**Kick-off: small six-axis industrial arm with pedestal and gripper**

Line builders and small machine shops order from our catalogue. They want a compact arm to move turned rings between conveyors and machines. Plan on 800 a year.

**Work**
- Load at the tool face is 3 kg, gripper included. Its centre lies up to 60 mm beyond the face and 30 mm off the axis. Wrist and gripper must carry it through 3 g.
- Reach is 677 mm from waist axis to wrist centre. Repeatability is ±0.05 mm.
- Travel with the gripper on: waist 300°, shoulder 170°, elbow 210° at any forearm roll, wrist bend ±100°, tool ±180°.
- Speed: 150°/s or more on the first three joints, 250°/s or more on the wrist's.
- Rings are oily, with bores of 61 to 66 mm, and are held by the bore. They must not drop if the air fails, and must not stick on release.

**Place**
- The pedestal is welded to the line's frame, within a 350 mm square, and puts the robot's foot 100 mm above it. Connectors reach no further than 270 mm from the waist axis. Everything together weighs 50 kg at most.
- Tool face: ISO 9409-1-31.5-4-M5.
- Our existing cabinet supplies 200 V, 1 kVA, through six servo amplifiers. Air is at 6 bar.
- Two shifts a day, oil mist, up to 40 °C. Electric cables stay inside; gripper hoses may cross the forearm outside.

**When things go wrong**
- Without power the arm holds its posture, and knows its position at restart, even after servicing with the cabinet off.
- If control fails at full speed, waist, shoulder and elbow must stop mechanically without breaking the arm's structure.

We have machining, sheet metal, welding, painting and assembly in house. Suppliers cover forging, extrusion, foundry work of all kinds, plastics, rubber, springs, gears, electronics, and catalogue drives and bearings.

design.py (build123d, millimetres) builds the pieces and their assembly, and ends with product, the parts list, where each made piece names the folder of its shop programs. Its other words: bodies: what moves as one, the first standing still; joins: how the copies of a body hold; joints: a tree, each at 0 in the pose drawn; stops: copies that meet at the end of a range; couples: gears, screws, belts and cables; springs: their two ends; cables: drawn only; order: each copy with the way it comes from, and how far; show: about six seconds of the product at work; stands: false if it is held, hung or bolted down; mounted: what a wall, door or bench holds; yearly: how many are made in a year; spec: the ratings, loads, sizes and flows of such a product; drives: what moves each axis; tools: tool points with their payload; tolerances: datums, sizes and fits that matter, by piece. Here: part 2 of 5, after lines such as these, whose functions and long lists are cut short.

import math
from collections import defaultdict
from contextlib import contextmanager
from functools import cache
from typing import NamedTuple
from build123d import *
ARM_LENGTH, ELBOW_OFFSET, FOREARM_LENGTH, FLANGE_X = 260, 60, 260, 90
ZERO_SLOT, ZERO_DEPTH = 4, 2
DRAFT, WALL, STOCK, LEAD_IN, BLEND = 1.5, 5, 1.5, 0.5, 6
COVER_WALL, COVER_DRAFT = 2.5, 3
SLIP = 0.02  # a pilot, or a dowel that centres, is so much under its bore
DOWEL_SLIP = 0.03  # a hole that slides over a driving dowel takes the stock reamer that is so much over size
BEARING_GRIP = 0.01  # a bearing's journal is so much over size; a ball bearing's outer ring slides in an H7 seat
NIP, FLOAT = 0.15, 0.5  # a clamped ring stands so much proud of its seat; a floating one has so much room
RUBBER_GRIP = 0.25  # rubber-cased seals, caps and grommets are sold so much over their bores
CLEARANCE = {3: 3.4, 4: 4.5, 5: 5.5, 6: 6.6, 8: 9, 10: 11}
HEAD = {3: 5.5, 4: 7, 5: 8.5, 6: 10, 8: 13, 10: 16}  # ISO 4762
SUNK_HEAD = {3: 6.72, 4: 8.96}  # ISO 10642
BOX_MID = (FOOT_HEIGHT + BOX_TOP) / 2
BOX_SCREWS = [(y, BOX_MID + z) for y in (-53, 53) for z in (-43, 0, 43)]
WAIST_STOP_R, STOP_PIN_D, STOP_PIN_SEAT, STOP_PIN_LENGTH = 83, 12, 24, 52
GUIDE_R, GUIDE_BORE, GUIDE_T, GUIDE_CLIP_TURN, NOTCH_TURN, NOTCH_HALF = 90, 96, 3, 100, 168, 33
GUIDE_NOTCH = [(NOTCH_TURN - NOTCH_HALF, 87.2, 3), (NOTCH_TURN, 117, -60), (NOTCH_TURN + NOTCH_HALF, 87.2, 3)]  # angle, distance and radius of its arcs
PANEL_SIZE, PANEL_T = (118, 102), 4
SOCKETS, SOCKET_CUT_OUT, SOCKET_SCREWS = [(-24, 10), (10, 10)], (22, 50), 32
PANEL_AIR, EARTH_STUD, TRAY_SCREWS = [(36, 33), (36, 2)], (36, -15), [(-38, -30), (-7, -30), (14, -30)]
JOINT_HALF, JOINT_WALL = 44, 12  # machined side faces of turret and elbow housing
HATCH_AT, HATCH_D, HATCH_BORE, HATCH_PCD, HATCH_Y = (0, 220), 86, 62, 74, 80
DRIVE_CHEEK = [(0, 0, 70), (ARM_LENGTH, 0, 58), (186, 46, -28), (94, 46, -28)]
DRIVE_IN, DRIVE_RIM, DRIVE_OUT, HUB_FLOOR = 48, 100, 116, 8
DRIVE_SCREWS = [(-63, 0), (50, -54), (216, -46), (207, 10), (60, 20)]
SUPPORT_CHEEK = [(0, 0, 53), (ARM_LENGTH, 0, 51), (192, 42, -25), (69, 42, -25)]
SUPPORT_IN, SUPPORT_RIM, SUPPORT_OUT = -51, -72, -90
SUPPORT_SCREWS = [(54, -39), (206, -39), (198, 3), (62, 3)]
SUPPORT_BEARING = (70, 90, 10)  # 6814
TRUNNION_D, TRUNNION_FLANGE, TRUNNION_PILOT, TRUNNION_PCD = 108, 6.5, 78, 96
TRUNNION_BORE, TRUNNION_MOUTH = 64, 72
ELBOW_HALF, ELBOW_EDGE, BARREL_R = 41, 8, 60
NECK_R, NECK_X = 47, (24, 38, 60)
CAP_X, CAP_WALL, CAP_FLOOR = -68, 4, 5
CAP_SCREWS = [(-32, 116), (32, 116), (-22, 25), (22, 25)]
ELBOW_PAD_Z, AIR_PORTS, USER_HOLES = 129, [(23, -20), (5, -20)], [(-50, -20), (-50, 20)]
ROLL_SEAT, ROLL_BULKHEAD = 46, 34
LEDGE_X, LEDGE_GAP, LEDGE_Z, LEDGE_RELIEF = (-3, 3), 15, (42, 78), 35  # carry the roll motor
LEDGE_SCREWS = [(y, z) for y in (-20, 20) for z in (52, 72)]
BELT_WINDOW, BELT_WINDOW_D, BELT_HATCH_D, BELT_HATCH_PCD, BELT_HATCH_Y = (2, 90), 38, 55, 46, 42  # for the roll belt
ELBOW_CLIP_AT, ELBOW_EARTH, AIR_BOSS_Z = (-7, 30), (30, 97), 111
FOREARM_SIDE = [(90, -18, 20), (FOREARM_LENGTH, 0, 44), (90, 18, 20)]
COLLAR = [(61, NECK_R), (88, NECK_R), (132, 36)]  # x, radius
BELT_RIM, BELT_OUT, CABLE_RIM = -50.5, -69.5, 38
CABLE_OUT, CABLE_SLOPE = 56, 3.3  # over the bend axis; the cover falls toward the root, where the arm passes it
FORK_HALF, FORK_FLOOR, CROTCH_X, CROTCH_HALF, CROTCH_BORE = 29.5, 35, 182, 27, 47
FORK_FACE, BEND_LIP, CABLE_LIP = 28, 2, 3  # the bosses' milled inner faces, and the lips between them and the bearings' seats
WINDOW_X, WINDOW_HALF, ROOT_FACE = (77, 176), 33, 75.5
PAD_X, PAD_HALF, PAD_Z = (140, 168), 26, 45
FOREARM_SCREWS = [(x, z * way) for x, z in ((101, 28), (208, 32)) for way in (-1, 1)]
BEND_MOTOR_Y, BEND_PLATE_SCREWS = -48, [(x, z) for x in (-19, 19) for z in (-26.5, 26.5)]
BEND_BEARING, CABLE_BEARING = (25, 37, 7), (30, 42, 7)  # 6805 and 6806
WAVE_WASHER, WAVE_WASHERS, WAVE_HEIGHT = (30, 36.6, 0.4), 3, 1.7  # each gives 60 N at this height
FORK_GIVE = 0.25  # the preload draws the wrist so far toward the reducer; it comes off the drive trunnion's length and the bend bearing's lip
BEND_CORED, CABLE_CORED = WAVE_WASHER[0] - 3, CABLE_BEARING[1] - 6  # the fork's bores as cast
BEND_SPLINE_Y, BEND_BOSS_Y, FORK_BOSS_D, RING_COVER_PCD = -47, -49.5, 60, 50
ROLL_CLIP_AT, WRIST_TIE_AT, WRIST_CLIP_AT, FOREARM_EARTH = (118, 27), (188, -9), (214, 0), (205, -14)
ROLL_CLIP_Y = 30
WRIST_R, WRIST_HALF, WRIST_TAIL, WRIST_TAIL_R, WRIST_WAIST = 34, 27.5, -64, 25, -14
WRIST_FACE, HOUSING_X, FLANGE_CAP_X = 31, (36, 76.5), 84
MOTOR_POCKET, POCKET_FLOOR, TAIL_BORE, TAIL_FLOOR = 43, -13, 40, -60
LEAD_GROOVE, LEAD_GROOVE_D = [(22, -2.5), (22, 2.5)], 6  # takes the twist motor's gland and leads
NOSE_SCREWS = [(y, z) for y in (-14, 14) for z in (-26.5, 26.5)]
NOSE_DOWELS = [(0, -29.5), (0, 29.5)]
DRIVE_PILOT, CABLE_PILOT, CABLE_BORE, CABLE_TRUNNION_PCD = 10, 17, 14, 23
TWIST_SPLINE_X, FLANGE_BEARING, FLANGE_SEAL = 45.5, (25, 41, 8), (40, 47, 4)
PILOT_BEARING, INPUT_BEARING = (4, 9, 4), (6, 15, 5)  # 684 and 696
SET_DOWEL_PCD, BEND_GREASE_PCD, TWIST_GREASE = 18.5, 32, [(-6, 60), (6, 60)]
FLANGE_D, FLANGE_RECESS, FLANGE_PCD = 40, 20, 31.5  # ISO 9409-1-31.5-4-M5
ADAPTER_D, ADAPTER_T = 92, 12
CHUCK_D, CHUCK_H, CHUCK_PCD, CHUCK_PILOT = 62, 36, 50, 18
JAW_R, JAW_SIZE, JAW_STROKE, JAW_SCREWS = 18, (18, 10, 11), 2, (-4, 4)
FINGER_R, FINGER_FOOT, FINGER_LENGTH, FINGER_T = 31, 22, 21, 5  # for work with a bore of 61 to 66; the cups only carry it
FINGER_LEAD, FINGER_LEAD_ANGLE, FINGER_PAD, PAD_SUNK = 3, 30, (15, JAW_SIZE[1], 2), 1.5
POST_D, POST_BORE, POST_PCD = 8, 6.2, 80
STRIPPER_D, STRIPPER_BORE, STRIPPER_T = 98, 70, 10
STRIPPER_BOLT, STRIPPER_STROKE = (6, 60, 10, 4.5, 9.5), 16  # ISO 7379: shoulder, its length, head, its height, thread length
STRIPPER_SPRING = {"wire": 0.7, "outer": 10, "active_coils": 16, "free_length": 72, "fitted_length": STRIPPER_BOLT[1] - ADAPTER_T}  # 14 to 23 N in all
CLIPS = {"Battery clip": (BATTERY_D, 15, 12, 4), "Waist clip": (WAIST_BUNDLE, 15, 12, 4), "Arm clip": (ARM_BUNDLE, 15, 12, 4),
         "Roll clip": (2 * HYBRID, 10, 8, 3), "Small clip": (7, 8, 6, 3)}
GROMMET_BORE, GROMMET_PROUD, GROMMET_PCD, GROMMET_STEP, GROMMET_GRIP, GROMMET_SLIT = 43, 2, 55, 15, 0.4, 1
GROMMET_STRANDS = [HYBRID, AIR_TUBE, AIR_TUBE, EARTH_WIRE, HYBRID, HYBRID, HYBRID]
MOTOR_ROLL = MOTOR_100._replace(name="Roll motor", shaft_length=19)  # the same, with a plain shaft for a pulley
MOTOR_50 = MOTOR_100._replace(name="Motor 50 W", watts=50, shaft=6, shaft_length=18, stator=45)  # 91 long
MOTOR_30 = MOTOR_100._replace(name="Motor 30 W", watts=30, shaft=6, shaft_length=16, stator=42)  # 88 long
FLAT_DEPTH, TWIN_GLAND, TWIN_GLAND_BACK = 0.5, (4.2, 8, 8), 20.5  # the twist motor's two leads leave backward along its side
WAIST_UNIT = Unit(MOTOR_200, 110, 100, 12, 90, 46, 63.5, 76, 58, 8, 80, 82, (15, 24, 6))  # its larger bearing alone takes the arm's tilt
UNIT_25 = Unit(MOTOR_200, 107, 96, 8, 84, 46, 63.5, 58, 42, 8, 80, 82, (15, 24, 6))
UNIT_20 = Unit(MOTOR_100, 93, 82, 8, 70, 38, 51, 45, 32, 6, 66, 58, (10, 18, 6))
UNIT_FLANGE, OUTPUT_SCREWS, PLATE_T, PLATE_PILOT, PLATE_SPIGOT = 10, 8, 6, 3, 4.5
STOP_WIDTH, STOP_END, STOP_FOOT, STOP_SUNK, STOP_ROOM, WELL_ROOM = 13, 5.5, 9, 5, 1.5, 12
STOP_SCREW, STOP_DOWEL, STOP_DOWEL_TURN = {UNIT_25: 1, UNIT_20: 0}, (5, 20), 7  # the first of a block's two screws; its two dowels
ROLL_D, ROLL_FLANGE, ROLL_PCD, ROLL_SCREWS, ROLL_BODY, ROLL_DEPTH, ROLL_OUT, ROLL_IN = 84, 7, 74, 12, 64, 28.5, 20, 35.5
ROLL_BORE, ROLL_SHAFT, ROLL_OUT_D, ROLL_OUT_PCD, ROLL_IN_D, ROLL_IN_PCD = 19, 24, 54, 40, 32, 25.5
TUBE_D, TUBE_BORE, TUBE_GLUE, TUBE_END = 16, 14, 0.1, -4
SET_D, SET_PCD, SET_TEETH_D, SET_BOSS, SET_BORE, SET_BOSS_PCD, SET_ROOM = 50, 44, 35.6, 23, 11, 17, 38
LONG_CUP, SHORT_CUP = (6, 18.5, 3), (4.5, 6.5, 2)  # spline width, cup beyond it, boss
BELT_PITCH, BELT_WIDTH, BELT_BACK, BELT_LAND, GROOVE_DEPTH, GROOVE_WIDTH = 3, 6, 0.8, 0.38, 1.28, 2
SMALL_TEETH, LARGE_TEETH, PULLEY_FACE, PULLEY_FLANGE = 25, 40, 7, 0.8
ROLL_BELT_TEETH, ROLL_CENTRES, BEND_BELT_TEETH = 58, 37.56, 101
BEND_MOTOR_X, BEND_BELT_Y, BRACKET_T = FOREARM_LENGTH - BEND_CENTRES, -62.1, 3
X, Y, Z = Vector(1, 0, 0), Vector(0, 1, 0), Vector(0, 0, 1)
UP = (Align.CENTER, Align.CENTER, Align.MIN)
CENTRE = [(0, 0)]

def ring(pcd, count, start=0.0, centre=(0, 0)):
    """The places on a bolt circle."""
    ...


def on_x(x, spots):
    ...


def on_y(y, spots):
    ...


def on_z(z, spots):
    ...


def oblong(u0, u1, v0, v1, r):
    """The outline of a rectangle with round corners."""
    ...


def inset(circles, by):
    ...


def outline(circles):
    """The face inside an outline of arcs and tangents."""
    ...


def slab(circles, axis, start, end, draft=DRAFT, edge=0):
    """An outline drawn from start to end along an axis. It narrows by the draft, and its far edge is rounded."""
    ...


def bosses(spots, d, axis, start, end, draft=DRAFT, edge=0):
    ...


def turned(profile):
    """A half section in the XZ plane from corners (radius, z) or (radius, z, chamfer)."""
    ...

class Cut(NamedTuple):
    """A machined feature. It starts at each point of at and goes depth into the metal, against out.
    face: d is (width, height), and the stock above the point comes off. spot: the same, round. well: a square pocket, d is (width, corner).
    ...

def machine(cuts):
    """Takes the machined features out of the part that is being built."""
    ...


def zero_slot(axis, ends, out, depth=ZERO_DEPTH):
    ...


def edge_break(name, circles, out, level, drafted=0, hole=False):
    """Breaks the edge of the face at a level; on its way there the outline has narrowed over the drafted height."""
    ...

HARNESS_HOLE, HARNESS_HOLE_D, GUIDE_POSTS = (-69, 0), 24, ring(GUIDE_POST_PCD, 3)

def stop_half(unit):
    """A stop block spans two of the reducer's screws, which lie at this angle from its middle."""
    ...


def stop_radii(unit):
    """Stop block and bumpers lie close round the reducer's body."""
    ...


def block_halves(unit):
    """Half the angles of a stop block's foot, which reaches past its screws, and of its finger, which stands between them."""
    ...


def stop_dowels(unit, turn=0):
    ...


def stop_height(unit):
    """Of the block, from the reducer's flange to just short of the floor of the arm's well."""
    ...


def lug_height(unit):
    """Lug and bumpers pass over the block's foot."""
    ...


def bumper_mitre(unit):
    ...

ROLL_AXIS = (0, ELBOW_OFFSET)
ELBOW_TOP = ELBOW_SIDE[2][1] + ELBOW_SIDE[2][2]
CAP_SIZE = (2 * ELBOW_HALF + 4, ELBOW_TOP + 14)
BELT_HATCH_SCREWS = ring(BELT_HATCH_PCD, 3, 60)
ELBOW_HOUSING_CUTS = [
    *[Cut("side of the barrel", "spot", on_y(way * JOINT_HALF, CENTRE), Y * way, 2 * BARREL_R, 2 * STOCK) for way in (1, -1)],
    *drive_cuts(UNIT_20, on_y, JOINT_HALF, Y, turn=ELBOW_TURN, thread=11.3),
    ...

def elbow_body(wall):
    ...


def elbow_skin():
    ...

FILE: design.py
@cache
def elbow_room():
    with BuildPart() as room:
        add(elbow_body(WALL))
        split(bisect_by=Plane.YZ.offset(ROLL_BULKHEAD), keep=Keep.BOTTOM)
        for way, bore in ((1, UNIT_20.pilot), (-1, TRUNNION_PILOT)):
            add(bosses(CENTRE, TRUNNION_D, Y, way * (JOINT_HALF - JOINT_WALL), way * JOINT_HALF, 0), mode=Mode.SUBTRACT)
            add(bosses(CENTRE, bore - 2 * STOCK, Y, way * (JOINT_HALF - JOINT_WALL - 1), way * (JOINT_HALF + 20)))
        add(bosses(CENTRE, TRUNNION_PILOT + 3, Y, JOINT_WALL - JOINT_HALF, JOINT_WALL - JOINT_HALF + WALL, edge=2))
        add(slab([(*port, 7) for port in AIR_PORTS], Z, AIR_BOSS_Z, ELBOW_TOP, 0), mode=Mode.SUBTRACT)
        add(bosses([BELT_WINDOW], BELT_WINDOW_D, Y, ELBOW_HALF - WALL - 1, JOINT_HALF + 20))
        add(bosses([ROLL_AXIS], ROLL_BODY + 3, X, ROLL_SEAT - ROLL_IN, ROLL_BULKHEAD, 0))
        add(bosses([ROLL_AXIS], ROLL_BODY - 2 * STOCK, X, ROLL_BULKHEAD, NECK_X[2] + 20, 0))
        add(bosses([ROLL_AXIS], ROLL_D + 1 - 2 * STOCK, X, ROLL_SEAT + STOCK, NECK_X[2] + 20, 0))
        for y0, y1 in ((LEDGE_GAP, ELBOW_HALF), (-ELBOW_HALF, -LEDGE_GAP)):
            add(slab(oblong(y0, y1, *LEDGE_Z, 3), X, LEDGE_X[0] + 1, LEDGE_X[1], 0), mode=Mode.SUBTRACT)
        add(bosses([ROLL_AXIS], LEDGE_RELIEF, X, LEDGE_X[0], LEDGE_X[1] + 1, 0))  # for the heads of the roll pulley's screws
        add(bosses(LEDGE_SCREWS, 9, X, LEDGE_X[0] + 1, LEDGE_X[0] - STOCK, 0), mode=Mode.SUBTRACT)
        add(bosses(CAP_SCREWS[:2], 12, X, CAP_X - STOCK, CAP_X + 14, 0), mode=Mode.SUBTRACT)
        add([slab([(y, z, 6), (y, z - 40, 6)], X, CAP_X - STOCK, CAP_X + 14, 0) for y, z in CAP_SCREWS[2:]], mode=Mode.SUBTRACT)
        for boss, root in ((ELBOW_CLIP_AT, CAP_SCREWS[2]), (ELBOW_EARTH, (ELBOW_HALF, ELBOW_EARTH[1]))):
            add(slab([(*boss, 4.5), (*root, 4.5)], X, CAP_X - STOCK, CAP_X + 10, 0), mode=Mode.SUBTRACT)
    return room.part


@cache
def cast_elbow_housing():
    with BuildPart() as housing:
        add(elbow_skin())
        add(elbow_room(), mode=Mode.SUBTRACT)
    return housing.part


def make_elbow_housing():
    with BuildPart() as housing:
        add(cast_elbow_housing())
        machine(ELBOW_HOUSING_CUTS)
    return housing.part


ELBOW_CAP_CUTS = [
    Cut("joint face", "face", on_x(CAP_X, [(0, ELBOW_TOP / 2)]), X, CAP_SIZE),
    Cut("screw holes", "drill", on_x(CAP_X, CAP_SCREWS), X, CLEARANCE[4], CAP_FLOOR, True),
]


def elbow_cap_body(wall):
    """The tail of the elbow housing, with a scallop for each screw."""
    face = CAP_X + STOCK
    with BuildPart() as body:
        add(elbow_body(wall))
        add(slab(oblong(wall - ELBOW_HALF + 0.1, ELBOW_HALF - wall - 0.1, wall, 2 * ELBOW_TOP, 5), X, face, 2 * CAP_X), mode=Mode.INTERSECT)
        for y, z in CAP_SCREWS:
            away = (y + math.copysign(14, y), z + 14) if z > ELBOW_OFFSET else (y, z - 30)
            scallop = [(y, z, 6.5 + wall), (*away, (16 if z > ELBOW_OFFSET else 6.5) + wall)]
            add(slab(scallop, X, CAP_X - 50, face + 1 if wall else CAP_X - CAP_FLOOR), mode=Mode.SUBTRACT)
    return body.part


@cache
def cast_elbow_cap():
    with BuildPart() as cap:
        add(elbow_cap_body(0))
        add(elbow_cap_body(CAP_WALL), mode=Mode.SUBTRACT)
    return cap.part


def make_elbow_cap():
    with BuildPart() as cap:
        add(cast_elbow_cap())
        machine(ELBOW_CAP_CUTS)
    return cap.part


WRIST = (FOREARM_LENGTH, 0)
ROLL_OUTPUT = ROLL_SEAT + ROLL_OUT
TRAY_X = (FOREARM_SIDE[0][0] - FOREARM_SIDE[0][2] - 0.5, FOREARM_LENGTH + FOREARM_SIDE[1][2] + 0.5)
BEND_BRACKET_SPOTS = [(BEND_MOTOR_X + x, z) for x, z in BEND_PLATE_SCREWS]
SPRING_FLOOR, CABLE_SEAT = FORK_FACE + BEND_LIP, FORK_FACE + CABLE_LIP
BEND_SEAT = SPRING_FLOOR + WAVE_HEIGHT + (WAVE_WASHERS - 1) * WAVE_WASHER[2] - FORK_GIVE
BEND_SEAT_END, CABLE_BOSS_Y = BEND_SEAT + BEND_BEARING[2], CABLE_SEAT + CABLE_BEARING[2]
FORK_TIP, BEND_ZERO_Y = FOREARM_LENGTH + FOREARM_SIDE[1][2], -38
FOREARM_CUTS = [
    *[Cut("cover face", "face", on_y(rim, [(sum(TRAY_X) / 2, 0)]), out, (TRAY_X[1] - TRAY_X[0], 2 * NECK_R + 2)) for rim, out in ((BELT_RIM, -Y), (CABLE_RIM, Y))],
    Cut("reducer boss", "spot", on_y(BEND_BOSS_Y, [WRIST]), -Y, FORK_BOSS_D + 2),
    Cut("circular spline seat", "seat", on_y(BEND_BOSS_Y, [WRIST]), -Y, SET_D, BEND_SPLINE_Y - BEND_BOSS_Y),
    Cut("room for the flexspline", "pocket", on_y(BEND_SPLINE_Y, [WRIST]), -Y, SET_ROOM + 0.5, -BEND_SEAT_END - BEND_SPLINE_Y),
    Cut("bend bearing seat", "seat", on_y(-BEND_SEAT_END, [WRIST]), -Y, BEND_BEARING[1], BEND_SEAT_END - SPRING_FLOOR),
    Cut("bend bearing lip", "pocket", on_y(-SPRING_FLOOR, [WRIST]), -Y, WAVE_WASHER[0], BEND_LIP + STOCK, True),
    Cut("circular spline screws", "tap", on_y(BEND_SPLINE_Y, ring(SET_PCD, 6, 0, WRIST)), -Y, 3, 8),
    Cut("motor bracket bosses", "spot", on_y(BEND_MOTOR_Y, BEND_BRACKET_SPOTS), -Y, 12),
    Cut("motor bracket screws", "tap", on_y(BEND_MOTOR_Y, BEND_BRACKET_SPOTS), -Y, 4, 8),
    Cut("face for the root screws", "slot", on_y(BELT_RIM, [(ROOT_FACE + 8, -23.5), (ROOT_FACE + 8, 23.5)]), -Y, 16, 24 - BELT_RIM),
    Cut("belt cover screws", "tap", on_y(BELT_RIM, FOREARM_SCREWS), -Y, 3, 7),
    Cut("ring cover boss", "spot", on_y(CABLE_BOSS_Y - NIP, [WRIST]), Y, FORK_BOSS_D + 4),
    Cut("cable bearing seat", "seat", on_y(CABLE_BOSS_Y - NIP, [WRIST]), Y, CABLE_BEARING[1], CABLE_BEARING[2] - NIP),
    Cut("cable bearing lip", "pocket", on_y(CABLE_SEAT, [WRIST]), Y, CABLE_BEARING[1] - 3, CABLE_LIP + STOCK, True),
    Cut("ring cover screws", "tap", on_y(CABLE_BOSS_Y - NIP, ring(RING_COVER_PCD, 4, 45, WRIST)), Y, 3, CABLE_BOSS_Y - NIP - FORK_FACE, True),
    Cut("cable cover screws at the root", "tap", on_y(CABLE_RIM, FOREARM_SCREWS[:2]), Y, 3, 6.2),
    Cut("cable cover screws in the cheek", "tap", on_y(CABLE_RIM, FOREARM_SCREWS[2:]), Y, 3, CABLE_RIM - FORK_HALF, True),
    Cut("face for the roll clip", "spot", on_y(ROLL_CLIP_Y, [ROLL_CLIP_AT]), Y, 12),
    Cut("roll clip screw", "tap", on_y(ROLL_CLIP_Y, [ROLL_CLIP_AT]), Y, 3, 6),
    Cut("wrist clip screw", "tap", on_y(CABLE_RIM, [WRIST_CLIP_AT]), Y, 3, CABLE_RIM - FORK_HALF, True),
    Cut("tie and earth screws", "tap", on_y(CABLE_RIM, [WRIST_TIE_AT, FOREARM_EARTH]), Y, 4, CABLE_RIM - FORK_HALF, True),
    Cut("inner faces of the fork", "channel", on_x(FOREARM_LENGTH + FORK_BOSS_D / 2 + 1, [(-FORK_GIVE / 2, way * FORK_BOSS_D / 2) for way in (-1, 1)]), X, 2 * FORK_FACE + FORK_GIVE, FORK_BOSS_D + 2),
    zero_slot("bend", on_x(FORK_TIP, [(-WRIST_HALF, 0), (BEND_ZERO_Y, 0)]), X, 2 * ZERO_DEPTH),
    zero_slot("roll", on_y(-NECK_R, [(COLLAR[0][0] + x, 0) for x in (-4, 5)]), -Y),
    Cut("end cap seat", "bore", on_x(CROTCH_X, CENTRE), X, CROTCH_BORE, CROTCH_X - WINDOW_X[1] + 4, True),
    Cut("end of the collar", "spot", on_x(COLLAR[0][0], CENTRE), -X, 2 * NECK_R + 2),
    Cut("room for the roll reducer", "pocket", on_x(COLLAR[0][0], CENTRE), -X, ROLL_BODY + 2, 2.5),
    Cut("roll output pilot", "seat", on_x(COLLAR[0][0] + 2.5, CENTRE), -X, ROLL_OUT_D, ROLL_OUTPUT - COLLAR[0][0] - 2.5),
    Cut("room for the hollow shaft", "pocket", on_x(ROLL_OUTPUT, CENTRE), -X, ROLL_SHAFT + 2, 2),
    Cut("cable tube seat", "seat", on_x(ROLL_OUTPUT + 2, CENTRE), -X, TUBE_D + TUBE_GLUE, ROOT_FACE - ROLL_OUTPUT - 2, True),
    Cut("root screws", "drill", on_x(ROLL_OUTPUT, ring(ROLL_OUT_PCD, ROLL_SCREWS)), -X, CLEARANCE[3], ROOT_FACE - ROLL_OUTPUT, True),
    *[edge_break("cover face", FOREARM_SIDE, out, rim, abs(rim)) for rim, out in ((BELT_RIM, -Y), (CABLE_RIM, Y))],
    edge_break("collar", [(0, 0, NECK_R)], -X, COLLAR[0][0]),
]


@cache
def forearm_skin():
    with BuildPart() as skin:
        with BuildSketch(Plane.XZ):
            Polygon((COLLAR[0][0] - STOCK, 0), (COLLAR[2][0], 0), COLLAR[2], COLLAR[1], (COLLAR[0][0] - STOCK, NECK_R), align=None)
        revolve(axis=Axis.X)
        add(slab(oblong(TRAY_X[0] - 2, CROTCH_X, -2 * NECK_R, 2 * NECK_R, 5), Y, NECK_R + 1, CABLE_RIM - 1, 3), mode=Mode.SUBTRACT)
        add([slab(FOREARM_SIDE, Y, 0, rim) for rim in (BELT_RIM - STOCK, CABLE_RIM + STOCK)])
        add([slab(oblong(*PAD_X, 0, PAD_Z, 4), Y, 0, way * PAD_HALF, edge=2) for way in (1, -1)])
    return skin.part


@cache
def forearm_room():
    """The motor bay, the tray under the belt cover and the gap of the fork. The far cheek locates the wrist, and is solid"""
    chamfer_x, chamfer_z = CROTCH_X - 25, CROTCH_HALF + 25
    with BuildPart() as room:
        root, front = (oblong(*WINDOW_X, -WINDOW_HALF, WINDOW_HALF, r) for r in (14, 20))
        add(slab([root[0], *front[1:3], root[3]], Y, BELT_RIM - 15, CABLE_RIM + 15, 0))
        tray = [(WINDOW_X[1] - 10, 6 - WINDOW_HALF, 6), (*WRIST, FOREARM_SIDE[1][2] - WALL), (WINDOW_X[1] - 10, WINDOW_HALF - 6, 6)]
        with BuildSketch(Plane.XZ):
            Polygon((CROTCH_X, CROTCH_HALF), (CROTCH_X, -CROTCH_HALF), (chamfer_x, -chamfer_z), (TRAY_X[1] + 10, -chamfer_z),
                    (TRAY_X[1] + 10, chamfer_z), (chamfer_x, chamfer_z), align=None)
        extrude(amount=FORK_HALF, both=True)
        add(slab(tray, Y, BELT_RIM - 15, -FORK_FLOOR, 0))
        for way, rim, boss in ((-1, BELT_RIM, BEND_BOSS_Y), (1, CABLE_RIM, CABLE_BOSS_Y)):
            add(bosses([WRIST], FORK_BOSS_D, Y, way * (FORK_FACE - STOCK), boss + way * STOCK, 0), mode=Mode.SUBTRACT)
            add([slab([(x, z, 4.5), (x, 1.5 * z, 4.5)], Y, way * FORK_HALF if x > CROTCH_X else rim - way * 16, rim + way * STOCK, 0) for x, z in FOREARM_SCREWS], mode=Mode.SUBTRACT)
        add(bosses([(FORK_TIP - WALL, 0)], 2 * WALL, Y, -FORK_HALF, BEND_ZERO_Y - WALL, 0), mode=Mode.SUBTRACT)  # backs the zero slot
        add(bosses([WRIST], BEND_CORED, Y, 0, BELT_RIM - 15, 0))
        add(bosses([WRIST], CABLE_CORED, Y, 0, CABLE_RIM + 15, 0))
        add([slab([(x, z, 5), (x, 1.5 * z, 5)], Y, BEND_MOTOR_Y + 1, BEND_MOTOR_Y + 14, 0) for x, z in BEND_BRACKET_SPOTS], mode=Mode.SUBTRACT)
        add(bosses(BEND_BRACKET_SPOTS, 9, Y, BEND_MOTOR_Y + 1, BEND_MOTOR_Y - STOCK, 0), mode=Mode.SUBTRACT)
        add(slab([(*ROLL_CLIP_AT, 4.5), (ROLL_CLIP_AT[0], PAD_Z, 4.5)], Y, ROLL_CLIP_Y - 1, ROLL_CLIP_Y - 10, 0), mode=Mode.SUBTRACT)
        add(bosses([ROLL_CLIP_AT], 8, Y, ROLL_CLIP_Y - 1, ROLL_CLIP_Y + STOCK, 0), mode=Mode.SUBTRACT)
        add(bosses(CENTRE, CROTCH_BORE - 2 * STOCK, X, WINDOW_X[1] - 4, CROTCH_X + 1, 0))  # a hex blade 250 long reaches the root screws through it
        add(bosses(CENTRE, CROTCH_BORE + 2, X, CROTCH_X, CROTCH_X - 3, 45))
    return room.part


@cache
def cast_forearm():
    with BuildPart() as forearm:
        add(forearm_skin())
        add(forearm_room(), mode=Mode.SUBTRACT)
    return forearm.part


def make_forearm():
    with BuildPart() as forearm:
        add(cast_forearm())
        machine(FOREARM_CUTS)
    return forearm.part


# ================================================================ moulded covers

class Cover(NamedTuple):
    outline: list
    rim: float
    crown: float
    edge: float
    screws: list
    screw: int
    slope: float = 0

    def body(self, wall=0):
        way = math.copysign(1, self.crown)
        crown = Plane((self.outline[1][0], self.crown - way * wall, 0), z_dir=(Y * way).rotate(Axis.Z, self.slope))
        with BuildPart() as body:
            add(slab(inset(self.outline, wall), Y, self.rim, self.crown + way * self.edge, COVER_DRAFT))
            split(bisect_by=crown, keep=Keep.BOTTOM)
            fillet(body.faces().sort_by(Axis(crown.origin, crown.z_dir))[-1].edges(), self.edge - wall)
        return body.part

    def well_d(self, wall):
        return HEAD[self.screw] + 1.5 + 1.5 * wall

    def wells(self, wall=0):
        """The wells in which the screw heads lie, or with a wall the bosses round them."""
        way = math.copysign(1, self.crown)
        return bosses(self.screws, self.well_d(wall), Y, self.crown, self.rim + way * (COVER_WALL - wall), 1)

    def holes(self):
        return bosses(self.screws, CLEARANCE[self.screw], Y, self.rim, self.rim + math.copysign(COVER_WALL, self.crown), 0)


DRIVE_COVER = Cover(DRIVE_CHEEK, DRIVE_RIM, DRIVE_OUT, 8, DRIVE_SCREWS, 4)
SUPPORT_COVER = Cover(SUPPORT_CHEEK, SUPPORT_RIM, SUPPORT_OUT, 11, SUPPORT_SCREWS, 4)
BELT_COVER = Cover(inset(FOREARM_SIDE, 1.2), BELT_RIM, BELT_OUT, 7, FOREARM_SCREWS, 3)
CABLE_COVER = Cover(inset(FOREARM_SIDE, 1), CABLE_RIM, CABLE_OUT, 6, FOREARM_SCREWS, 3, CABLE_SLOPE)


def cover_room(cover):
    with BuildPart() as room:
        add(cover.body(COVER_WALL))
        add(cover.wells(COVER_WALL), mode=Mode.SUBTRACT)
        on_boss = lambda p: min(math.dist((p.X, p.Z), screw) for screw in cover.screws) < cover.well_d(COVER_WALL) / 2 + 0.1 and abs(p.Y - cover.rim) > 1
        fillet([e for e in room.edges() if e.geom_type != GeomType.LINE and on_boss(e @ 0) and on_boss(e @ 0.5)], 0.7)
    return room.part


def moulded_cover(cover):
    with BuildPart() as shell:
        add(cover.body())
        add([cover_room(cover), *cover.wells(), *cover.holes()], mode=Mode.SUBTRACT)
    return shell.part


def make_drive_cover():
    return moulded_cover(DRIVE_COVER)


def make_support_cover():
    return moulded_cover(SUPPORT_COVER)


def make_belt_cover():
    return moulded_cover(BELT_COVER)


def make_cable_cover():
    return moulded_cover(CABLE_COVER)


# ================================================================ turned and milled pieces

def turned_piece(profile, cuts=()):
    with BuildPart() as piece:
        revolve(turned(profile), Axis.Z)
        machine(cuts)
    return piece.part


def sleeve(bore, d, z0, z1, edge=0.3):
    return [(bore / 2, z0), (d / 2, z0, edge), (d / 2, z1, edge), (bore / 2, z1)]


def seated_ring(bore, d, z0, z1, edge=0.3):
    return [(bore / 2, z0, LEAD_IN), *sleeve(bore, d, z0, z1, edge)[1:3], (bore / 2, z1, LEAD_IN)]


def screw_holes(spots, m, top, bottom, sunk=0):
    """Clearance holes along z, counterbored if the heads are sunk."""
    heads = [Cut("counterbores", "pocket", on_z(top, spots), Z, HEAD[m] + 1, sunk)] if sunk else []
    return [Cut("screw holes", "drill", on_z(top, spots), Z, CLEARANCE[m], top - bottom, True), *heads]


O_RING_CORD, O_RING_GROOVE, O_RING_Z = 1.5, (2, 1.2), PLATE_T + 2


def cartridge_screws(unit):
    """Two screws between the mounting screws keep reducer and motor plate together."""
    return ring(unit.pcd, 2, -stop_half(unit))


def motor_plate(unit):
    """Centres the motor on the reducer, and shuts the grease in with a lip seal and an O-ring"""
    motor, top = unit.motor, PLATE_T + PLATE_SPIGOT
    pilot, spigot, seal = (unit.pilot - SLIP) / 2, (unit.recess - SLIP) / 2, unit.seal[1] / 2
    low, high, root = O_RING_Z - O_RING_GROOVE[0] / 2, O_RING_Z + O_RING_GROOVE[0] / 2, unit.recess / 2 - O_RING_GROOVE[1]
    profile = [(motor.spigot / 2, -PLATE_PILOT, LEAD_IN), (pilot, -PLATE_PILOT, LEAD_IN), (pilot, 0), (unit.d / 2, 0, 0.3), (unit.d / 2, PLATE_T, 0.3), (spigot, PLATE_T),
               (spigot, low), (root, low), (root, high), (spigot, high), (spigot, top, LEAD_IN),
               (seal, top, LEAD_IN), (seal, top - unit.seal[2]), (seal - 2, top - unit.seal[2]), (seal - 2, 0), (motor.spigot / 2, 0)]
    return profile, [Cut("reducer screws", "drill", on_z(0, ring(unit.pcd, unit.screws)), -Z, CLEARANCE[5], PLATE_T, True),
                     Cut("cartridge screws", "tap", on_z(0, cartridge_screws(unit)), -Z, 3, PLATE_T, True),
                     Cut("motor screws", "tap", on_z(-PLATE_PILOT, ring(motor.pcd, 4, 45)), -Z, motor.screw, 8.5)]


WAIST_MOTOR_PLATE, LARGE_MOTOR_PLATE, SMALL_MOTOR_PLATE = motor_plate(WAIST_UNIT), motor_plate(UNIT_25), motor_plate(UNIT_20)


def make_waist_motor_plate():
    return turned_piece(*WAIST_MOTOR_PLATE)


def make_large_motor_plate():
    return turned_piece(*LARGE_MOTOR_PLATE)


def make_small_motor_plate():
    return turned_piece(*SMALL_MOTOR_PLATE)


TRUNNION_SHOULDER, TRUNNION_SUNK, TRUNNION_CONE = -SUPPORT_IN - JOINT_HALF + 1, 4.3, (2, 6)
TRUNNION_END, JOURNAL_R = TRUNNION_SHOULDER + SUPPORT_BEARING[2], (SUPPORT_BEARING[0] + BEARING_GRIP) / 2
TRUNNION = ([(TRUNNION_MOUTH / 2, -4, 1), ((TRUNNION_PILOT - 3 * SLIP) / 2, -4, LEAD_IN), ((TRUNNION_PILOT - 3 * SLIP) / 2, 0), (TRUNNION_D / 2, 0, 0.3),
             (TRUNNION_D / 2, TRUNNION_FLANGE, 1), (JOURNAL_R + 2, TRUNNION_FLANGE), (JOURNAL_R + 2, TRUNNION_SHOULDER), (JOURNAL_R, TRUNNION_SHOULDER),
             (JOURNAL_R, TRUNNION_END, LEAD_IN), (TRUNNION_BORE / 2, TRUNNION_END, 1), (TRUNNION_BORE / 2, TRUNNION_CONE[1]), (TRUNNION_MOUTH / 2, TRUNNION_CONE[0])],
            screw_holes(ring(TRUNNION_PCD, 6, 30), 4, TRUNNION_FLANGE, 0, TRUNNION_SUNK))


def make_trunnion():
    return turned_piece(*TRUNNION)


GROMMET_R, GROMMET_Z = (TRUNNION_BORE + 2 * RUBBER_GRIP) / 2, (TRUNNION_CONE[1] - 2, TRUNNION_END + GROMMET_PROUD)
GROMMET_TURNS = [GROMMET_STEP * (k - len(GROMMET_STRANDS) // 2) for k in range(len(GROMMET_STRANDS))]


def make_trunnion_grommet():
    """Lines a trunnion and grips each strand in a slit hole; a pull from the arm draws its cone tighter"""
    (low, high), root = GROMMET_Z, TRUNNION_CONE[1]
    with BuildPart() as grommet:
        revolve(turned([(GROMMET_BORE / 2, low), (GROMMET_R + root - low, low), (GROMMET_R, root), (GROMMET_R, high, 1), (GROMMET_BORE / 2, high)]), Axis.Z)
        with BuildSketch():
            for d, turn in zip(GROMMET_STRANDS, GROMMET_TURNS):
                with PolarLocations(GROMMET_PCD / 2, 1, turn):
                    Circle((d - GROMMET_GRIP) / 2)
                    Rectangle(GROMMET_PCD - GROMMET_BORE, GROMMET_SLIT, align=(Align.MAX, Align.CENTER))
        extrude(amount=high, mode=Mode.SUBTRACT)
    return grommet.part


def stop_holes(unit):
    spots = on_z(STOP_FOOT, ring(unit.pcd, unit.screws, -stop_half(unit))[:2])
    return [Cut("screw holes", "drill", spots, Z, CLEARANCE[5], STOP_FOOT, True), Cut("counterbores", "pocket", spots, Z, HEAD[5] + 0.5, STOP_SUNK),
            Cut("dowels", "ream", on_z(0, stop_dowels(unit)), -Z, STOP_DOWEL[0] + DOWEL_SLIP, STOP_DOWEL[1] - UNIT_FLANGE + FLOAT)]


def stop_block(unit):
    """Two hardened dowels take the blow into the reducer's flange: 13 kN at most, with the drive pushing, is 330 MPa of shear."""
    inner, outer = stop_radii(unit)
    with BuildPart() as block:
        for half, top in zip(block_halves(unit), (STOP_FOOT, stop_height(unit))):
            revolve(Rot(Z=-half) * turned([(inner, 0), (outer, 0), (outer, top), (inner, top)]), Axis.Z, 2 * half)
        machine(stop_holes(unit))
    return block.part


def make_shoulder_stop_block():
    return stop_block(UNIT_25)


def make_elbow_stop_block():
    return stop_block(UNIT_20)


def bumper_height(unit):
    return lug_height(unit) - STOP_ROOM


def bumper(unit):
    """A strip along z, mitred toward the joint's axis, which is y"""
    slope = math.tan(math.radians(bumper_mitre(unit)))
    inner, outer = stop_radii(unit)
    with BuildPart() as pad:
        with BuildSketch(Plane.XZ):
            Polygon((inner, -slope * inner), (outer, -slope * outer), (outer, slope * outer), (inner, slope * inner), align=None)
        extrude(amount=bumper_height(unit) / 2, both=True)
    return pad.part


def make_shoulder_bumper():
    return bumper(UNIT_25)


def make_elbow_bumper():
    return bumper(UNIT_20)


PRESS = 0.03  # a pin or bush is so much over its reamed hole
STOP_PIN = [(0, 0), ((STOP_PIN_D + PRESS) / 2, 0, 1), ((STOP_PIN_D + PRESS) / 2, STOP_PIN_LENGTH, 1), (0, STOP_PIN_LENGTH)]


def make_waist_stop_pin():
    return turned_piece(STOP_PIN)


def pitch_radius(teeth):
    return teeth * BELT_PITCH / math.tau


def tooth_gaps(teeth):
    """The round-bottomed grooves of an HTD 3M pulley."""
    with BuildSketch() as gaps:
        with PolarLocations(pitch_radius(teeth) - BELT_LAND - GROOVE_DEPTH + GROOVE_WIDTH, teeth):
            SlotOverall(2 * GROOVE_WIDTH, GROOVE_WIDTH)
    return gaps.sketch


PULLEY_BACK, PULLEY_COLLAR, PULLEY_R = -6, -1.6, pitch_radius(LARGE_TEETH) - BELT_LAND
PULLEY_TOP = PULLEY_COLLAR + PULLEY_FACE
ROLL_PULLEY = ([(ROLL_IN_D / 2, PULLEY_BACK, LEAD_IN), (PULLEY_R + 2, PULLEY_BACK, 0.3), (PULLEY_R + 2, PULLEY_COLLAR, 0.3), (PULLEY_R, PULLEY_COLLAR), (PULLEY_R, PULLEY_TOP, 0.3),
                (ROLL_BORE / 2, PULLEY_TOP), (ROLL_BORE / 2, 0), (ROLL_IN_D / 2, 0)], screw_holes(ring(ROLL_IN_PCD, 6), 3, PULLEY_TOP, 0))


def make_roll_pulley():
    with BuildPart() as pulley:
        add(turned_piece(*ROLL_PULLEY))
        extrude(Pos(Z=PULLEY_COLLAR) * tooth_gaps(LARGE_TEETH), amount=PULLEY_FACE, mode=Mode.SUBTRACT)
    return pulley.part


# The wrist's round pieces have their z along the twist axis and their x along the bend axis.
def flats(z0, z1):
    """Two flats let the wrist swing between the cheeks of the fork."""
    return [Cut("flat", "face", on_x(way * WRIST_HALF, [(0, (z0 + z1) / 2)]), X * way, (1.25 * WRIST_R, z1 - z0 + 2), WRIST_R - WRIST_HALF) for way in (1, -1)]


WRIST_WALL = WRIST_HALF - MOTOR_POCKET / 2

WRIST_BODY = ([(0, WRIST_TAIL), (WRIST_TAIL_R, WRIST_TAIL, 2), (WRIST_R, WRIST_WAIST), (WRIST_R, WRIST_FACE, 0.3), (TAIL_BORE / 2, WRIST_FACE), (TAIL_BORE / 2, TAIL_FLOOR), (0, TAIL_FLOOR)], [
    Cut("motor pocket", "well", on_z(WRIST_FACE, CENTRE), Z, (MOTOR_POCKET, 6.5), WRIST_FACE - POCKET_FLOOR),
    Cut("lead groove", "slot", on_z(WRIST_FACE, LEAD_GROOVE), Z, LEAD_GROOVE_D, WRIST_FACE - 3),
    Cut("nose screws", "tap", on_z(WRIST_FACE, NOSE_SCREWS), Z, 3, 7),
    Cut("nose dowels", "ream", on_z(WRIST_FACE, NOSE_DOWELS), Z, 3, 4.5),
    *flats(WRIST_TAIL, WRIST_FACE),
    Cut("cable trunnion pilot", "seat", on_x(WRIST_HALF, CENTRE), X, CABLE_PILOT, WRIST_WALL, True),
    Cut("cable trunnion screws", "tap", on_x(WRIST_HALF, ring(CABLE_TRUNNION_PCD, 4, 45)), X, 3, WRIST_WALL, True),
    Cut("drive trunnion pilot", "seat", on_x(-WRIST_HALF, CENTRE), -X, DRIVE_PILOT, WRIST_WALL, True),
    Cut("flexspline dowels", "ream", on_x(-WRIST_HALF, ring(SET_DOWEL_PCD, 2)), -X, 3, WRIST_WALL, True),
    Cut("flexspline screws", "tap", on_x(-WRIST_HALF, ring(SET_BOSS_PCD, 6, 30)), -X, 3, WRIST_WALL, True)])


def make_wrist_body():
    return turned_piece(*WRIST_BODY)


TWIST_PLATE_T = HOUSING_X[0] - WRIST_FACE
TWIST_MOTOR_PLATE = (seated_ring(MOTOR_30.spigot, 2 * WRIST_R, WRIST_FACE, HOUSING_X[0]), [
    *screw_holes(NOSE_SCREWS, 3, HOUSING_X[0], WRIST_FACE),
    Cut("motor screws", "tap", on_z(HOUSING_X[0], ring(MOTOR_30.pcd, 4, 45)), Z, 3, TWIST_PLATE_T, True),
    Cut("nose dowels", "ream", on_z(HOUSING_X[0], NOSE_DOWELS), Z, 3 + SLIP, TWIST_PLATE_T, True),
    *flats(WRIST_FACE, HOUSING_X[0])])


def make_twist_motor_plate():
    return turned_piece(*TWIST_MOTOR_PLATE)


CUP_END, HUB_COLLAR, CAP_PILOT, NOSE_SUNK = TWIST_SPLINE_X + LONG_CUP[1], 3, 50, 3.5
CAP_DOWEL, SET_DOWELS = [(-7, 29)], ring(SET_DOWEL_PCD, 2, 90)
TWIST_DOWEL = SET_DOWELS[:1]  # pilots centre flexspline, hub and tool flange, and one dowel clocks them: 150 MPa of shear at the peak of 10 N m
RACE = (CUP_END + HUB_COLLAR, CUP_END + HUB_COLLAR + FLANGE_BEARING[2])
HOUSING_ENDS, RACE_R = (HOUSING_X[0], HOUSING_X[1] - NIP), (FLANGE_BEARING[1] - BEARING_GRIP) / 2  # the cap bears on the split outer ring first
FLANGE_HOUSING = ([(SET_D / 2, HOUSING_X[0], LEAD_IN), (WRIST_R, HOUSING_X[0], 0.3), (WRIST_R, HOUSING_ENDS[1], 0.3), (CAP_PILOT / 2, HOUSING_ENDS[1], 0.3), (CAP_PILOT / 2, RACE[1] - 0.3),
                   (RACE_R, RACE[1] - 0.3, LEAD_IN), (RACE_R, RACE[0]), (SET_ROOM / 2, RACE[0]), (SET_ROOM / 2, TWIST_SPLINE_X), (SET_D / 2, TWIST_SPLINE_X)], [
    Cut("circular spline screws", "tap", on_z(TWIST_SPLINE_X, ring(SET_PCD, 6)), -Z, 3, 7.5),
    Cut("nose dowels", "ream", on_z(HOUSING_X[0], NOSE_DOWELS), -Z, 3 + SLIP, 5.5),
    *[Cut("screw holes, half way", "drill", on_z(z, NOSE_SCREWS), out, CLEARANCE[3], (HOUSING_X[1] - HOUSING_X[0]) / 2 + 1, True) for z, out in zip(HOUSING_ENDS, (-Z, Z))],
    Cut("cap dowel", "ream", on_z(HOUSING_ENDS[1], CAP_DOWEL), Z, 3, 7),
    *flats(*HOUSING_X),
    zero_slot("bend", on_x(-WRIST_HALF, [(0, TWIST_SPLINE_X + z) for z in (3, 15)]), -X),
    Cut("grease inlet and outlet", "tap", on_x(WRIST_HALF, TWIST_GREASE), X, 6, 11, True)])


def make_flange_housing():
    return turned_piece(*FLANGE_HOUSING)


SEAL_FLOOR = FLANGE_CAP_X - FLANGE_SEAL[2]
FLANGE_CAP = ([(SET_ROOM / 2, RACE[1]), ((CAP_PILOT - SLIP) / 2, RACE[1], LEAD_IN), ((CAP_PILOT - SLIP) / 2, HOUSING_X[1]), (WRIST_R, HOUSING_X[1], 0.3), (WRIST_R, FLANGE_CAP_X, 0.3),
               (FLANGE_SEAL[1] / 2, FLANGE_CAP_X, LEAD_IN), (FLANGE_SEAL[1] / 2, SEAL_FLOOR), (FLANGE_D / 2 + 1, SEAL_FLOOR), (FLANGE_D / 2 + 1, HOUSING_X[1]), (SET_ROOM / 2, HOUSING_X[1])], [
    *screw_holes(NOSE_SCREWS, 3, FLANGE_CAP_X, HOUSING_X[1], NOSE_SUNK),
    Cut("cap dowel", "ream", on_z(FLANGE_CAP_X, CAP_DOWEL), Z, 3, FLANGE_CAP_X - HOUSING_X[1], True),
    zero_slot("twist", on_z(FLANGE_CAP_X, [(0, r - WRIST_R) for r in (-2, 6)]), Z),
    *flats(RACE[1], FLANGE_CAP_X)])


def make_flange_cap():
    return turned_piece(*FLANGE_CAP)


RACE_SHOULDER, SHANK_R, BOSS_PILOT_R = 14.5, (FLANGE_BEARING[0] + BEARING_GRIP) / 2, (SET_BORE - SLIP) / 2
HUB_END, HUB_SPIGOT = RACE[1] - NIP, 4  # the tool flange bears on the inner ring first
TOOL_SCREWS, TOOL_DOWEL = ring(FLANGE_PCD, 4, 45), ring(FLANGE_PCD, 1, 90)
TOOL_FLANGE = ([(0, RACE[1] - HUB_SPIGOT), (BOSS_PILOT_R, RACE[1] - HUB_SPIGOT, LEAD_IN), (BOSS_PILOT_R, RACE[1]), (RACE_SHOULDER, RACE[1]),
                (RACE_SHOULDER, HOUSING_X[1] + 0.5), (FLANGE_D / 2, HOUSING_X[1] + 0.5, 1), (FLANGE_D / 2, FLANGE_X, LEAD_IN), (FLANGE_RECESS / 2, FLANGE_X, LEAD_IN),
                (FLANGE_RECESS / 2, FLANGE_X - 6), (0, FLANGE_X - 6)], [
    Cut("tool screws", "tap", on_z(FLANGE_X, TOOL_SCREWS), Z, 5, 8),
    Cut("tool dowel", "ream", on_z(FLANGE_X, TOOL_DOWEL), Z, 5, 6),
    zero_slot("twist", on_z(FLANGE_X, [(0, r - FLANGE_D / 2) for r in (-2, 2)]), Z, 2 * ZERO_DEPTH),
    Cut("flexspline dowel", "ream", on_z(RACE[1], TWIST_DOWEL), -Z, 3 + DOWEL_SLIP, 4.5),
    Cut("flexspline screws", "tap", on_z(RACE[1], ring(SET_BOSS_PCD, 6)), -Z, 3, 5)])


def make_tool_flange():
    return turned_piece(*TOOL_FLANGE)


HUB_PILOT_R = (SET_BORE - 2 * SLIP) / 2  # its play takes up the scatter of the dowel's place in the bought flexspline
TWIST_HUB = ([(0, CUP_END - 2.5), (HUB_PILOT_R, CUP_END - 2.5, LEAD_IN), (HUB_PILOT_R, CUP_END), (RACE_SHOULDER, CUP_END, 0.3), (RACE_SHOULDER, RACE[0], 0.3), (SHANK_R, RACE[0]),
              (SHANK_R, HUB_END, LEAD_IN), (SET_BORE / 2, HUB_END, LEAD_IN), (SET_BORE / 2, HUB_END - HUB_SPIGOT), (0, HUB_END - HUB_SPIGOT)], [
    *screw_holes(ring(SET_BOSS_PCD, 6), 3, HUB_END, CUP_END),
    Cut("flexspline dowel", "ream", on_z(HUB_END, TWIST_DOWEL), Z, 3, HUB_END - CUP_END, True)])


def make_twist_hub():
    """The flexspline's solid seat, and the journal of the crossed roller bearing"""
    return turned_piece(*TWIST_HUB)


def wrist_journal(pilot, bearing, shoulder, collar, foot=WRIST_HALF):
    """From the pilot in the wrist body to the collar that holds the bearing's inner ring"""
    r, seat = (pilot - SLIP) / 2, (bearing[0] + BEARING_GRIP) / 2
    return [(r, WRIST_HALF - 3, 0.3), (r, foot), (seat, foot, LEAD_IN), (seat, shoulder), (seat + 1.5, shoulder), (seat + 1.5, collar, 0.3)]


# The cable bearing locates the wrist, with both its rings clamped; the wave washers push the bend bearing's outer ring outward.
BEND_CUP_END, CABLE_COLLAR = -BEND_SPLINE_Y - SHORT_CUP[1] - FORK_GIVE, CABLE_BOSS_Y + 3
PILOT_MOUTH = BEND_CUP_END + 1.8
PILOT_RACE = (PILOT_MOUTH + FORK_GIVE - PILOT_BEARING[2], PILOT_MOUTH + FORK_GIVE)
PILOT_FLOOR = PILOT_MOUTH - PILOT_BEARING[2] - 0.3
DRIVE_TRUNNION = ([(0, WRIST_HALF - 3), *wrist_journal(DRIVE_PILOT, BEND_BEARING, BEND_SEAT_END, BEND_CUP_END), (BOSS_PILOT_R, BEND_CUP_END), (BOSS_PILOT_R, PILOT_MOUTH, 0.3),
                   (PILOT_BEARING[1] / 2, PILOT_MOUTH, 0.3), (PILOT_BEARING[1] / 2, PILOT_FLOOR), (3.75, PILOT_FLOOR), (3.75, PILOT_RACE[0] - 2), (0, PILOT_RACE[0] - 2)], [
    *screw_holes(ring(SET_BOSS_PCD, 6), 3, BEND_CUP_END, WRIST_HALF),
    Cut("flexspline dowels", "ream", on_z(BEND_CUP_END, SET_DOWELS), Z, 3, BEND_CUP_END - WRIST_HALF, True)])
COLLAR_SCREWS, COLLAR_CLIP_AT, COLLAR_CLIP_TURN, WRIST_EARTH = ring(CABLE_TRUNNION_PCD, 4, 45), (0, 12), 115, (11, 0)
CABLE_TRUNNION = ([(CABLE_BORE / 2, WRIST_HALF - 3, 0.3), *wrist_journal(CABLE_PILOT, CABLE_BEARING, CABLE_BOSS_Y, CABLE_COLLAR, WRIST_HALF + NIP), (CABLE_BORE / 2, CABLE_COLLAR, 1)], [
    *screw_holes(COLLAR_SCREWS, 3, CABLE_COLLAR, WRIST_HALF),
    Cut("counterbores", "pocket", on_z(CABLE_COLLAR, COLLAR_SCREWS), Z, 6, CABLE_COLLAR - CABLE_BOSS_Y),
    Cut("clip screw", "tap", on_z(CABLE_COLLAR, [COLLAR_CLIP_AT]), Z, 3, 6),
    Cut("earth screw", "tap", on_z(CABLE_COLLAR, [WRIST_EARTH]), Z, 4, 6)])
BEARING_SPACER = seated_ring(CABLE_BEARING[0] + 0.1, CABLE_BEARING[0] + 4, WRIST_HALF, CABLE_SEAT)


def make_bearing_spacer():
    return turned_piece(BEARING_SPACER)


def make_drive_trunnion():
    return turned_piece(*DRIVE_TRUNNION)


def make_cable_trunnion():
    return turned_piece(*CABLE_TRUNNION)


CAP_SEAT = SHORT_CUP[0] - BEND_SPLINE_Y
CAP_FACE, INPUT_RACE = CAP_SEAT + 2.5, (CAP_SEAT, CAP_SEAT + INPUT_BEARING[2])
CAP_LIP, BEND_GREASE = INPUT_RACE[1] + 0.7, ring(BEND_GREASE_PCD, 2, 90)
INPUT_CAP = ([(SET_D / 2, CAP_SEAT - 1.5, 0.3), (SET_D / 2 + 2, CAP_SEAT - 1.5, 0.3), (SET_D / 2 + 2, CAP_FACE, 0.3), (11, CAP_FACE), (11, CAP_LIP, LEAD_IN),
              (6.5, CAP_LIP), (6.5, INPUT_RACE[1]), (INPUT_BEARING[1] / 2, INPUT_RACE[1]), (INPUT_BEARING[1] / 2, CAP_SEAT, 0.3), (SET_D / 2, CAP_SEAT)], [
    *screw_holes(ring(SET_PCD, 6), 3, CAP_FACE, CAP_SEAT),
    Cut("grease inlet and outlet", "tap", on_z(CAP_FACE, BEND_GREASE), Z, 3, CAP_FACE - CAP_SEAT, True)])


def make_input_cap():
    return turned_piece(*INPUT_CAP)


SHAFT_END, SHAFT_FLAT, CROSS_PIN = PULLEY_FACE / 2 + PULLEY_FLANGE - BEND_BELT_Y, INPUT_BEARING[0] / 2 - FLAT_DEPTH, -BEND_SPLINE_Y - 2
MINIATURE_GRIP = 0.008  # m5, in the inner rings alone, whose bearings have 0.013 to 0.02 of radial play
NOSE_R, INPUT_R = ((bearing[0] + MINIATURE_GRIP) / 2 for bearing in (PILOT_BEARING, INPUT_BEARING))
HUB_R = (INPUT_BEARING[0] - SLIP) / 2  # wave generator and pulley slide on
INPUT_SHAFT = ([(0, PILOT_RACE[0]), (NOSE_R, PILOT_RACE[0], 0.3), (NOSE_R, PILOT_RACE[1]), (HUB_R, PILOT_RACE[1], 0.3), (HUB_R, INPUT_RACE[0] - LEAD_IN),
                (INPUT_R, INPUT_RACE[0]), (INPUT_R, INPUT_RACE[1]), (HUB_R, INPUT_RACE[1] + LEAD_IN), (HUB_R, SHAFT_END, 0.3), (0, SHAFT_END)], [
    Cut("flat for the set screw", "face", on_x(SHAFT_FLAT, [(0, -BEND_BELT_Y)]), X, (8, 6), FLAT_DEPTH),
    Cut("cross pin", "drill", on_x(INPUT_BEARING[0] / 2, [(0, CROSS_PIN)]), X, 2, INPUT_BEARING[0], True)])


def make_input_shaft():
    return turned_piece(*INPUT_SHAFT)


CHUCK_SCREWS, POSTS, ADAPTER_SUNK = ring(CHUCK_PCD, 3, 60), ring(POST_PCD, 3, 30), 6
GRIPPER_ADAPTER = ([(5, -4), ((FLANGE_RECESS - SLIP) / 2, -4, LEAD_IN), ((FLANGE_RECESS - SLIP) / 2, 0), (ADAPTER_D / 2, 0, 1), (ADAPTER_D / 2, ADAPTER_T, 1),
                    ((CHUCK_PILOT - SLIP) / 2, ADAPTER_T), ((CHUCK_PILOT - SLIP) / 2, ADAPTER_T + 2, LEAD_IN), (5, ADAPTER_T + 2)], [
    *screw_holes(TOOL_SCREWS, 5, ADAPTER_T, 0, ADAPTER_SUNK),
    Cut("chuck screws", "tap", on_z(ADAPTER_T, CHUCK_SCREWS), Z, 4, ADAPTER_T, True),
    Cut("stripper posts", "ream", on_z(ADAPTER_T, POSTS), Z, POST_D, ADAPTER_T, True),
    Cut("tool dowel", "ream", on_z(ADAPTER_T, TOOL_DOWEL), Z, 5, ADAPTER_T, True)])


def make_gripper_adapter():
    return turned_piece(*GRIPPER_ADAPTER)


POST_LENGTH = STRIPPER_BOLT[1] - STRIPPER_STROKE
STRIPPER_POST = sleeve(POST_BORE, POST_D + PRESS, 0, POST_LENGTH)
STRIPPER_RING = (seated_ring(STRIPPER_BORE, STRIPPER_D, 0, STRIPPER_T, 1), [Cut("stripper bolts", "tap", on_z(STRIPPER_T, POSTS), Z, 5, STRIPPER_T, True)])


def make_stripper_post():
    """Guides a stripper bolt inside and its spring outside; its ends stop the ring's stroke."""
    return turned_piece(STRIPPER_POST)


def make_stripper_ring():
    return turned_piece(*STRIPPER_RING)


# ================================================================ sawn and sheet pieces

def make_cable_tube():
    """Keeps the harness off the roll reducer's fast hollow shaft"""
    with BuildPart() as tube:
        with BuildSketch(Plane.XY.offset(TUBE_END)):
            Circle(TUBE_D / 2)
            Circle(TUBE_BORE / 2, mode=Mode.SUBTRACT)
        extrude(amount=ROOT_FACE - TUBE_END)
    return tube.part


def make_stripper_spring():
    with BuildPart() as spring:
        Cylinder(STRIPPER_SPRING["outer"] / 2, STRIPPER_SPRING["fitted_length"], align=UP)
        Hole(STRIPPER_SPRING["outer"] / 2 - STRIPPER_SPRING["wire"])
    return spring.part


FINGER_CUTS = [*screw_holes([(FINGER_R - JAW_R - r, 0) for r in JAW_SCREWS], 3, FINGER_T, 0),
               Cut("rebate for the pad", "face", on_x(PAD_SUNK, [(0, (FINGER_PAD[0] - 1) / 2)]), -X, (2 * FINGER_PAD[1], FINGER_PAD[0] + 1), PAD_SUNK)]
FINGER_TAPER = FINGER_LEAD / math.tan(math.radians(FINGER_LEAD_ANGLE))


def finger_blank():
    with BuildPart() as angle:
        for length, height in ((FINGER_FOOT, FINGER_T), (FINGER_T, FINGER_LENGTH)):
            Box(length, JAW_SIZE[1], height, align=(Align.MIN, Align.CENTER, Align.MIN))
    return angle.part


def make_finger():
    with BuildPart() as finger:
        add(finger_blank())
        with BuildSketch(Plane.XZ):
            Polygon((0, FINGER_LENGTH - FINGER_TAPER), (FINGER_LEAD, FINGER_LENGTH), (0, FINGER_LENGTH), align=None)
        extrude(amount=JAW_SIZE[1], both=True, mode=Mode.SUBTRACT)
        machine(FINGER_CUTS)
    return finger.part


def make_finger_pad():
    """Oil-proof nitrile: at a friction of 0.4 the three hold 144 N"""
    with BuildPart() as pad:
        Box(*FINGER_PAD, align=UP)
    return pad.part


class Plate(NamedTuple):
    """A laser-cut plate: its outline, the outlines of its openings, and the threads and countersunk holes that are machined afterwards."""
    thickness: float
    outline: list
    openings: list
    cuts: list = []


def rounds(spots, d):
    return [[(u, v, d / 2)] for u, v in spots]


def slots(spots, d, du, dv):
    return [[(u - du, v - dv, d / 2), (u + du, v + dv, d / 2)] for u, v in spots]


def tapped(spots, m, thickness):
    return Cut(f"M{m} threads", "tap", on_z(thickness, spots), Z, m, thickness, True)


def cut_plate(plate):
    with BuildPart() as piece:
        extrude(outline(plate.outline), amount=plate.thickness, dir=Z)
        extrude([outline(opening) for opening in plate.openings], amount=plate.thickness, dir=Z, mode=Mode.SUBTRACT)
        machine(plate.cuts)
    return piece.part


def centred(size, r, at=(0, 0)):
    return oblong(at[0] - size[0] / 2, at[0] + size[0] / 2, at[1] - size[1] / 2, at[1] + size[1] / 2, r)


PANEL_SCREWS = [(y, z - BOX_MID) for y, z in BOX_SCREWS]
SOCKET_SPOTS = [(u, v + way * SOCKET_SCREWS) for u, v in SOCKETS for way in (-1, 1)]
CONNECTOR_PLATE = Plate(PANEL_T, centred(PANEL_SIZE, 6), [*rounds(PANEL_SCREWS, CLEARANCE[4]), *rounds(PANEL_AIR, 10.3), *[centred(SOCKET_CUT_OUT, 2, at) for at in SOCKETS]],
                        [tapped(SOCKET_SPOTS, 3, PANEL_T), tapped([*TRAY_SCREWS, EARTH_STUD], 4, PANEL_T)])
TURRET_HATCH = Plate(2, [(0, 0, HATCH_D / 2)], rounds(ring(HATCH_PCD, 4, 45) + CENTRE, CLEARANCE[4]))
BELT_HATCH = Plate(2, [(0, 0, BELT_HATCH_D / 2)], rounds(BELT_HATCH_SCREWS, CLEARANCE[3]))
RING_COVER_T = CABLE_COLLAR - CABLE_BOSS_Y  # flush with the trunnion, and its screws' heads too, so that the leads slide over it
RING_COVER = Plate(RING_COVER_T, [(0, 0, FORK_BOSS_D / 2 + 1)], rounds(CENTRE, CABLE_BEARING[1] - 3),
                   [Cut("screw holes", "drill", on_z(RING_COVER_T, ring(RING_COVER_PCD, 4, 45)), Z, CLEARANCE[3], RING_COVER_T, True, SUNK_HEAD[3])])
GUIDE_CLIP_AT = ring(-2 * (HARNESS_HOLE[0] + CLIPS["Waist clip"][1]), 1, GUIDE_CLIP_TURN)
GUIDE_RING = Plate(GUIDE_T, [(0, 0, GUIDE_R), *[(*ring(2 * far, 1, turn)[0], r) for turn, far, r in GUIDE_NOTCH]], rounds(CENTRE, GUIDE_BORE) + rounds(GUIDE_CLIP_AT, CLEARANCE[4]),
                   [Cut("screw holes", "drill", on_z(0, GUIDE_POSTS), -Z, CLEARANCE[4], GUIDE_T, True, SUNK_HEAD[4])])
ROLL_MOTOR = (0, ELBOW_OFFSET + ROLL_CENTRES)
BELT_ADJUST = 1.5  # each way, in the slots of both motor brackets
ROLL_BRACKET = Plate(BRACKET_T, [(-24, 45, 4), (-15.5, 45, 4), (*ROLL_AXIS, -11), (15.5, 45, 4), (24, 45, 4), (24, 74, 4), (17, 114, 4), (-17, 114, 4), (-24, 74, 4)],
                     [*slots(LEDGE_SCREWS, CLEARANCE[4], 0, BELT_ADJUST), *rounds([ROLL_MOTOR], MOTOR_ROLL.spigot + 0.3)],
                     [tapped(ring(MOTOR_ROLL.pcd, 4, 45, ROLL_MOTOR), 3, BRACKET_T)])
BEND_BRACKET = Plate(BRACKET_T, centred((53, 63), 5), [*slots(BEND_PLATE_SCREWS, CLEARANCE[4], BELT_ADJUST, 0), *rounds(CENTRE, MOTOR_50.spigot + 0.3)],
                     [tapped(ring(MOTOR_50.pcd, 4, 45), 3, BRACKET_T)])


def make_connector_plate():
    return cut_plate(CONNECTOR_PLATE)


def make_turret_hatch():
    return cut_plate(TURRET_HATCH)


def make_ring_cover():
    return cut_plate(RING_COVER)


def make_guide_ring():
    return cut_plate(GUIDE_RING)


def make_roll_bracket():
    return cut_plate(ROLL_BRACKET)


def make_belt_hatch():
    return cut_plate(BELT_HATCH)
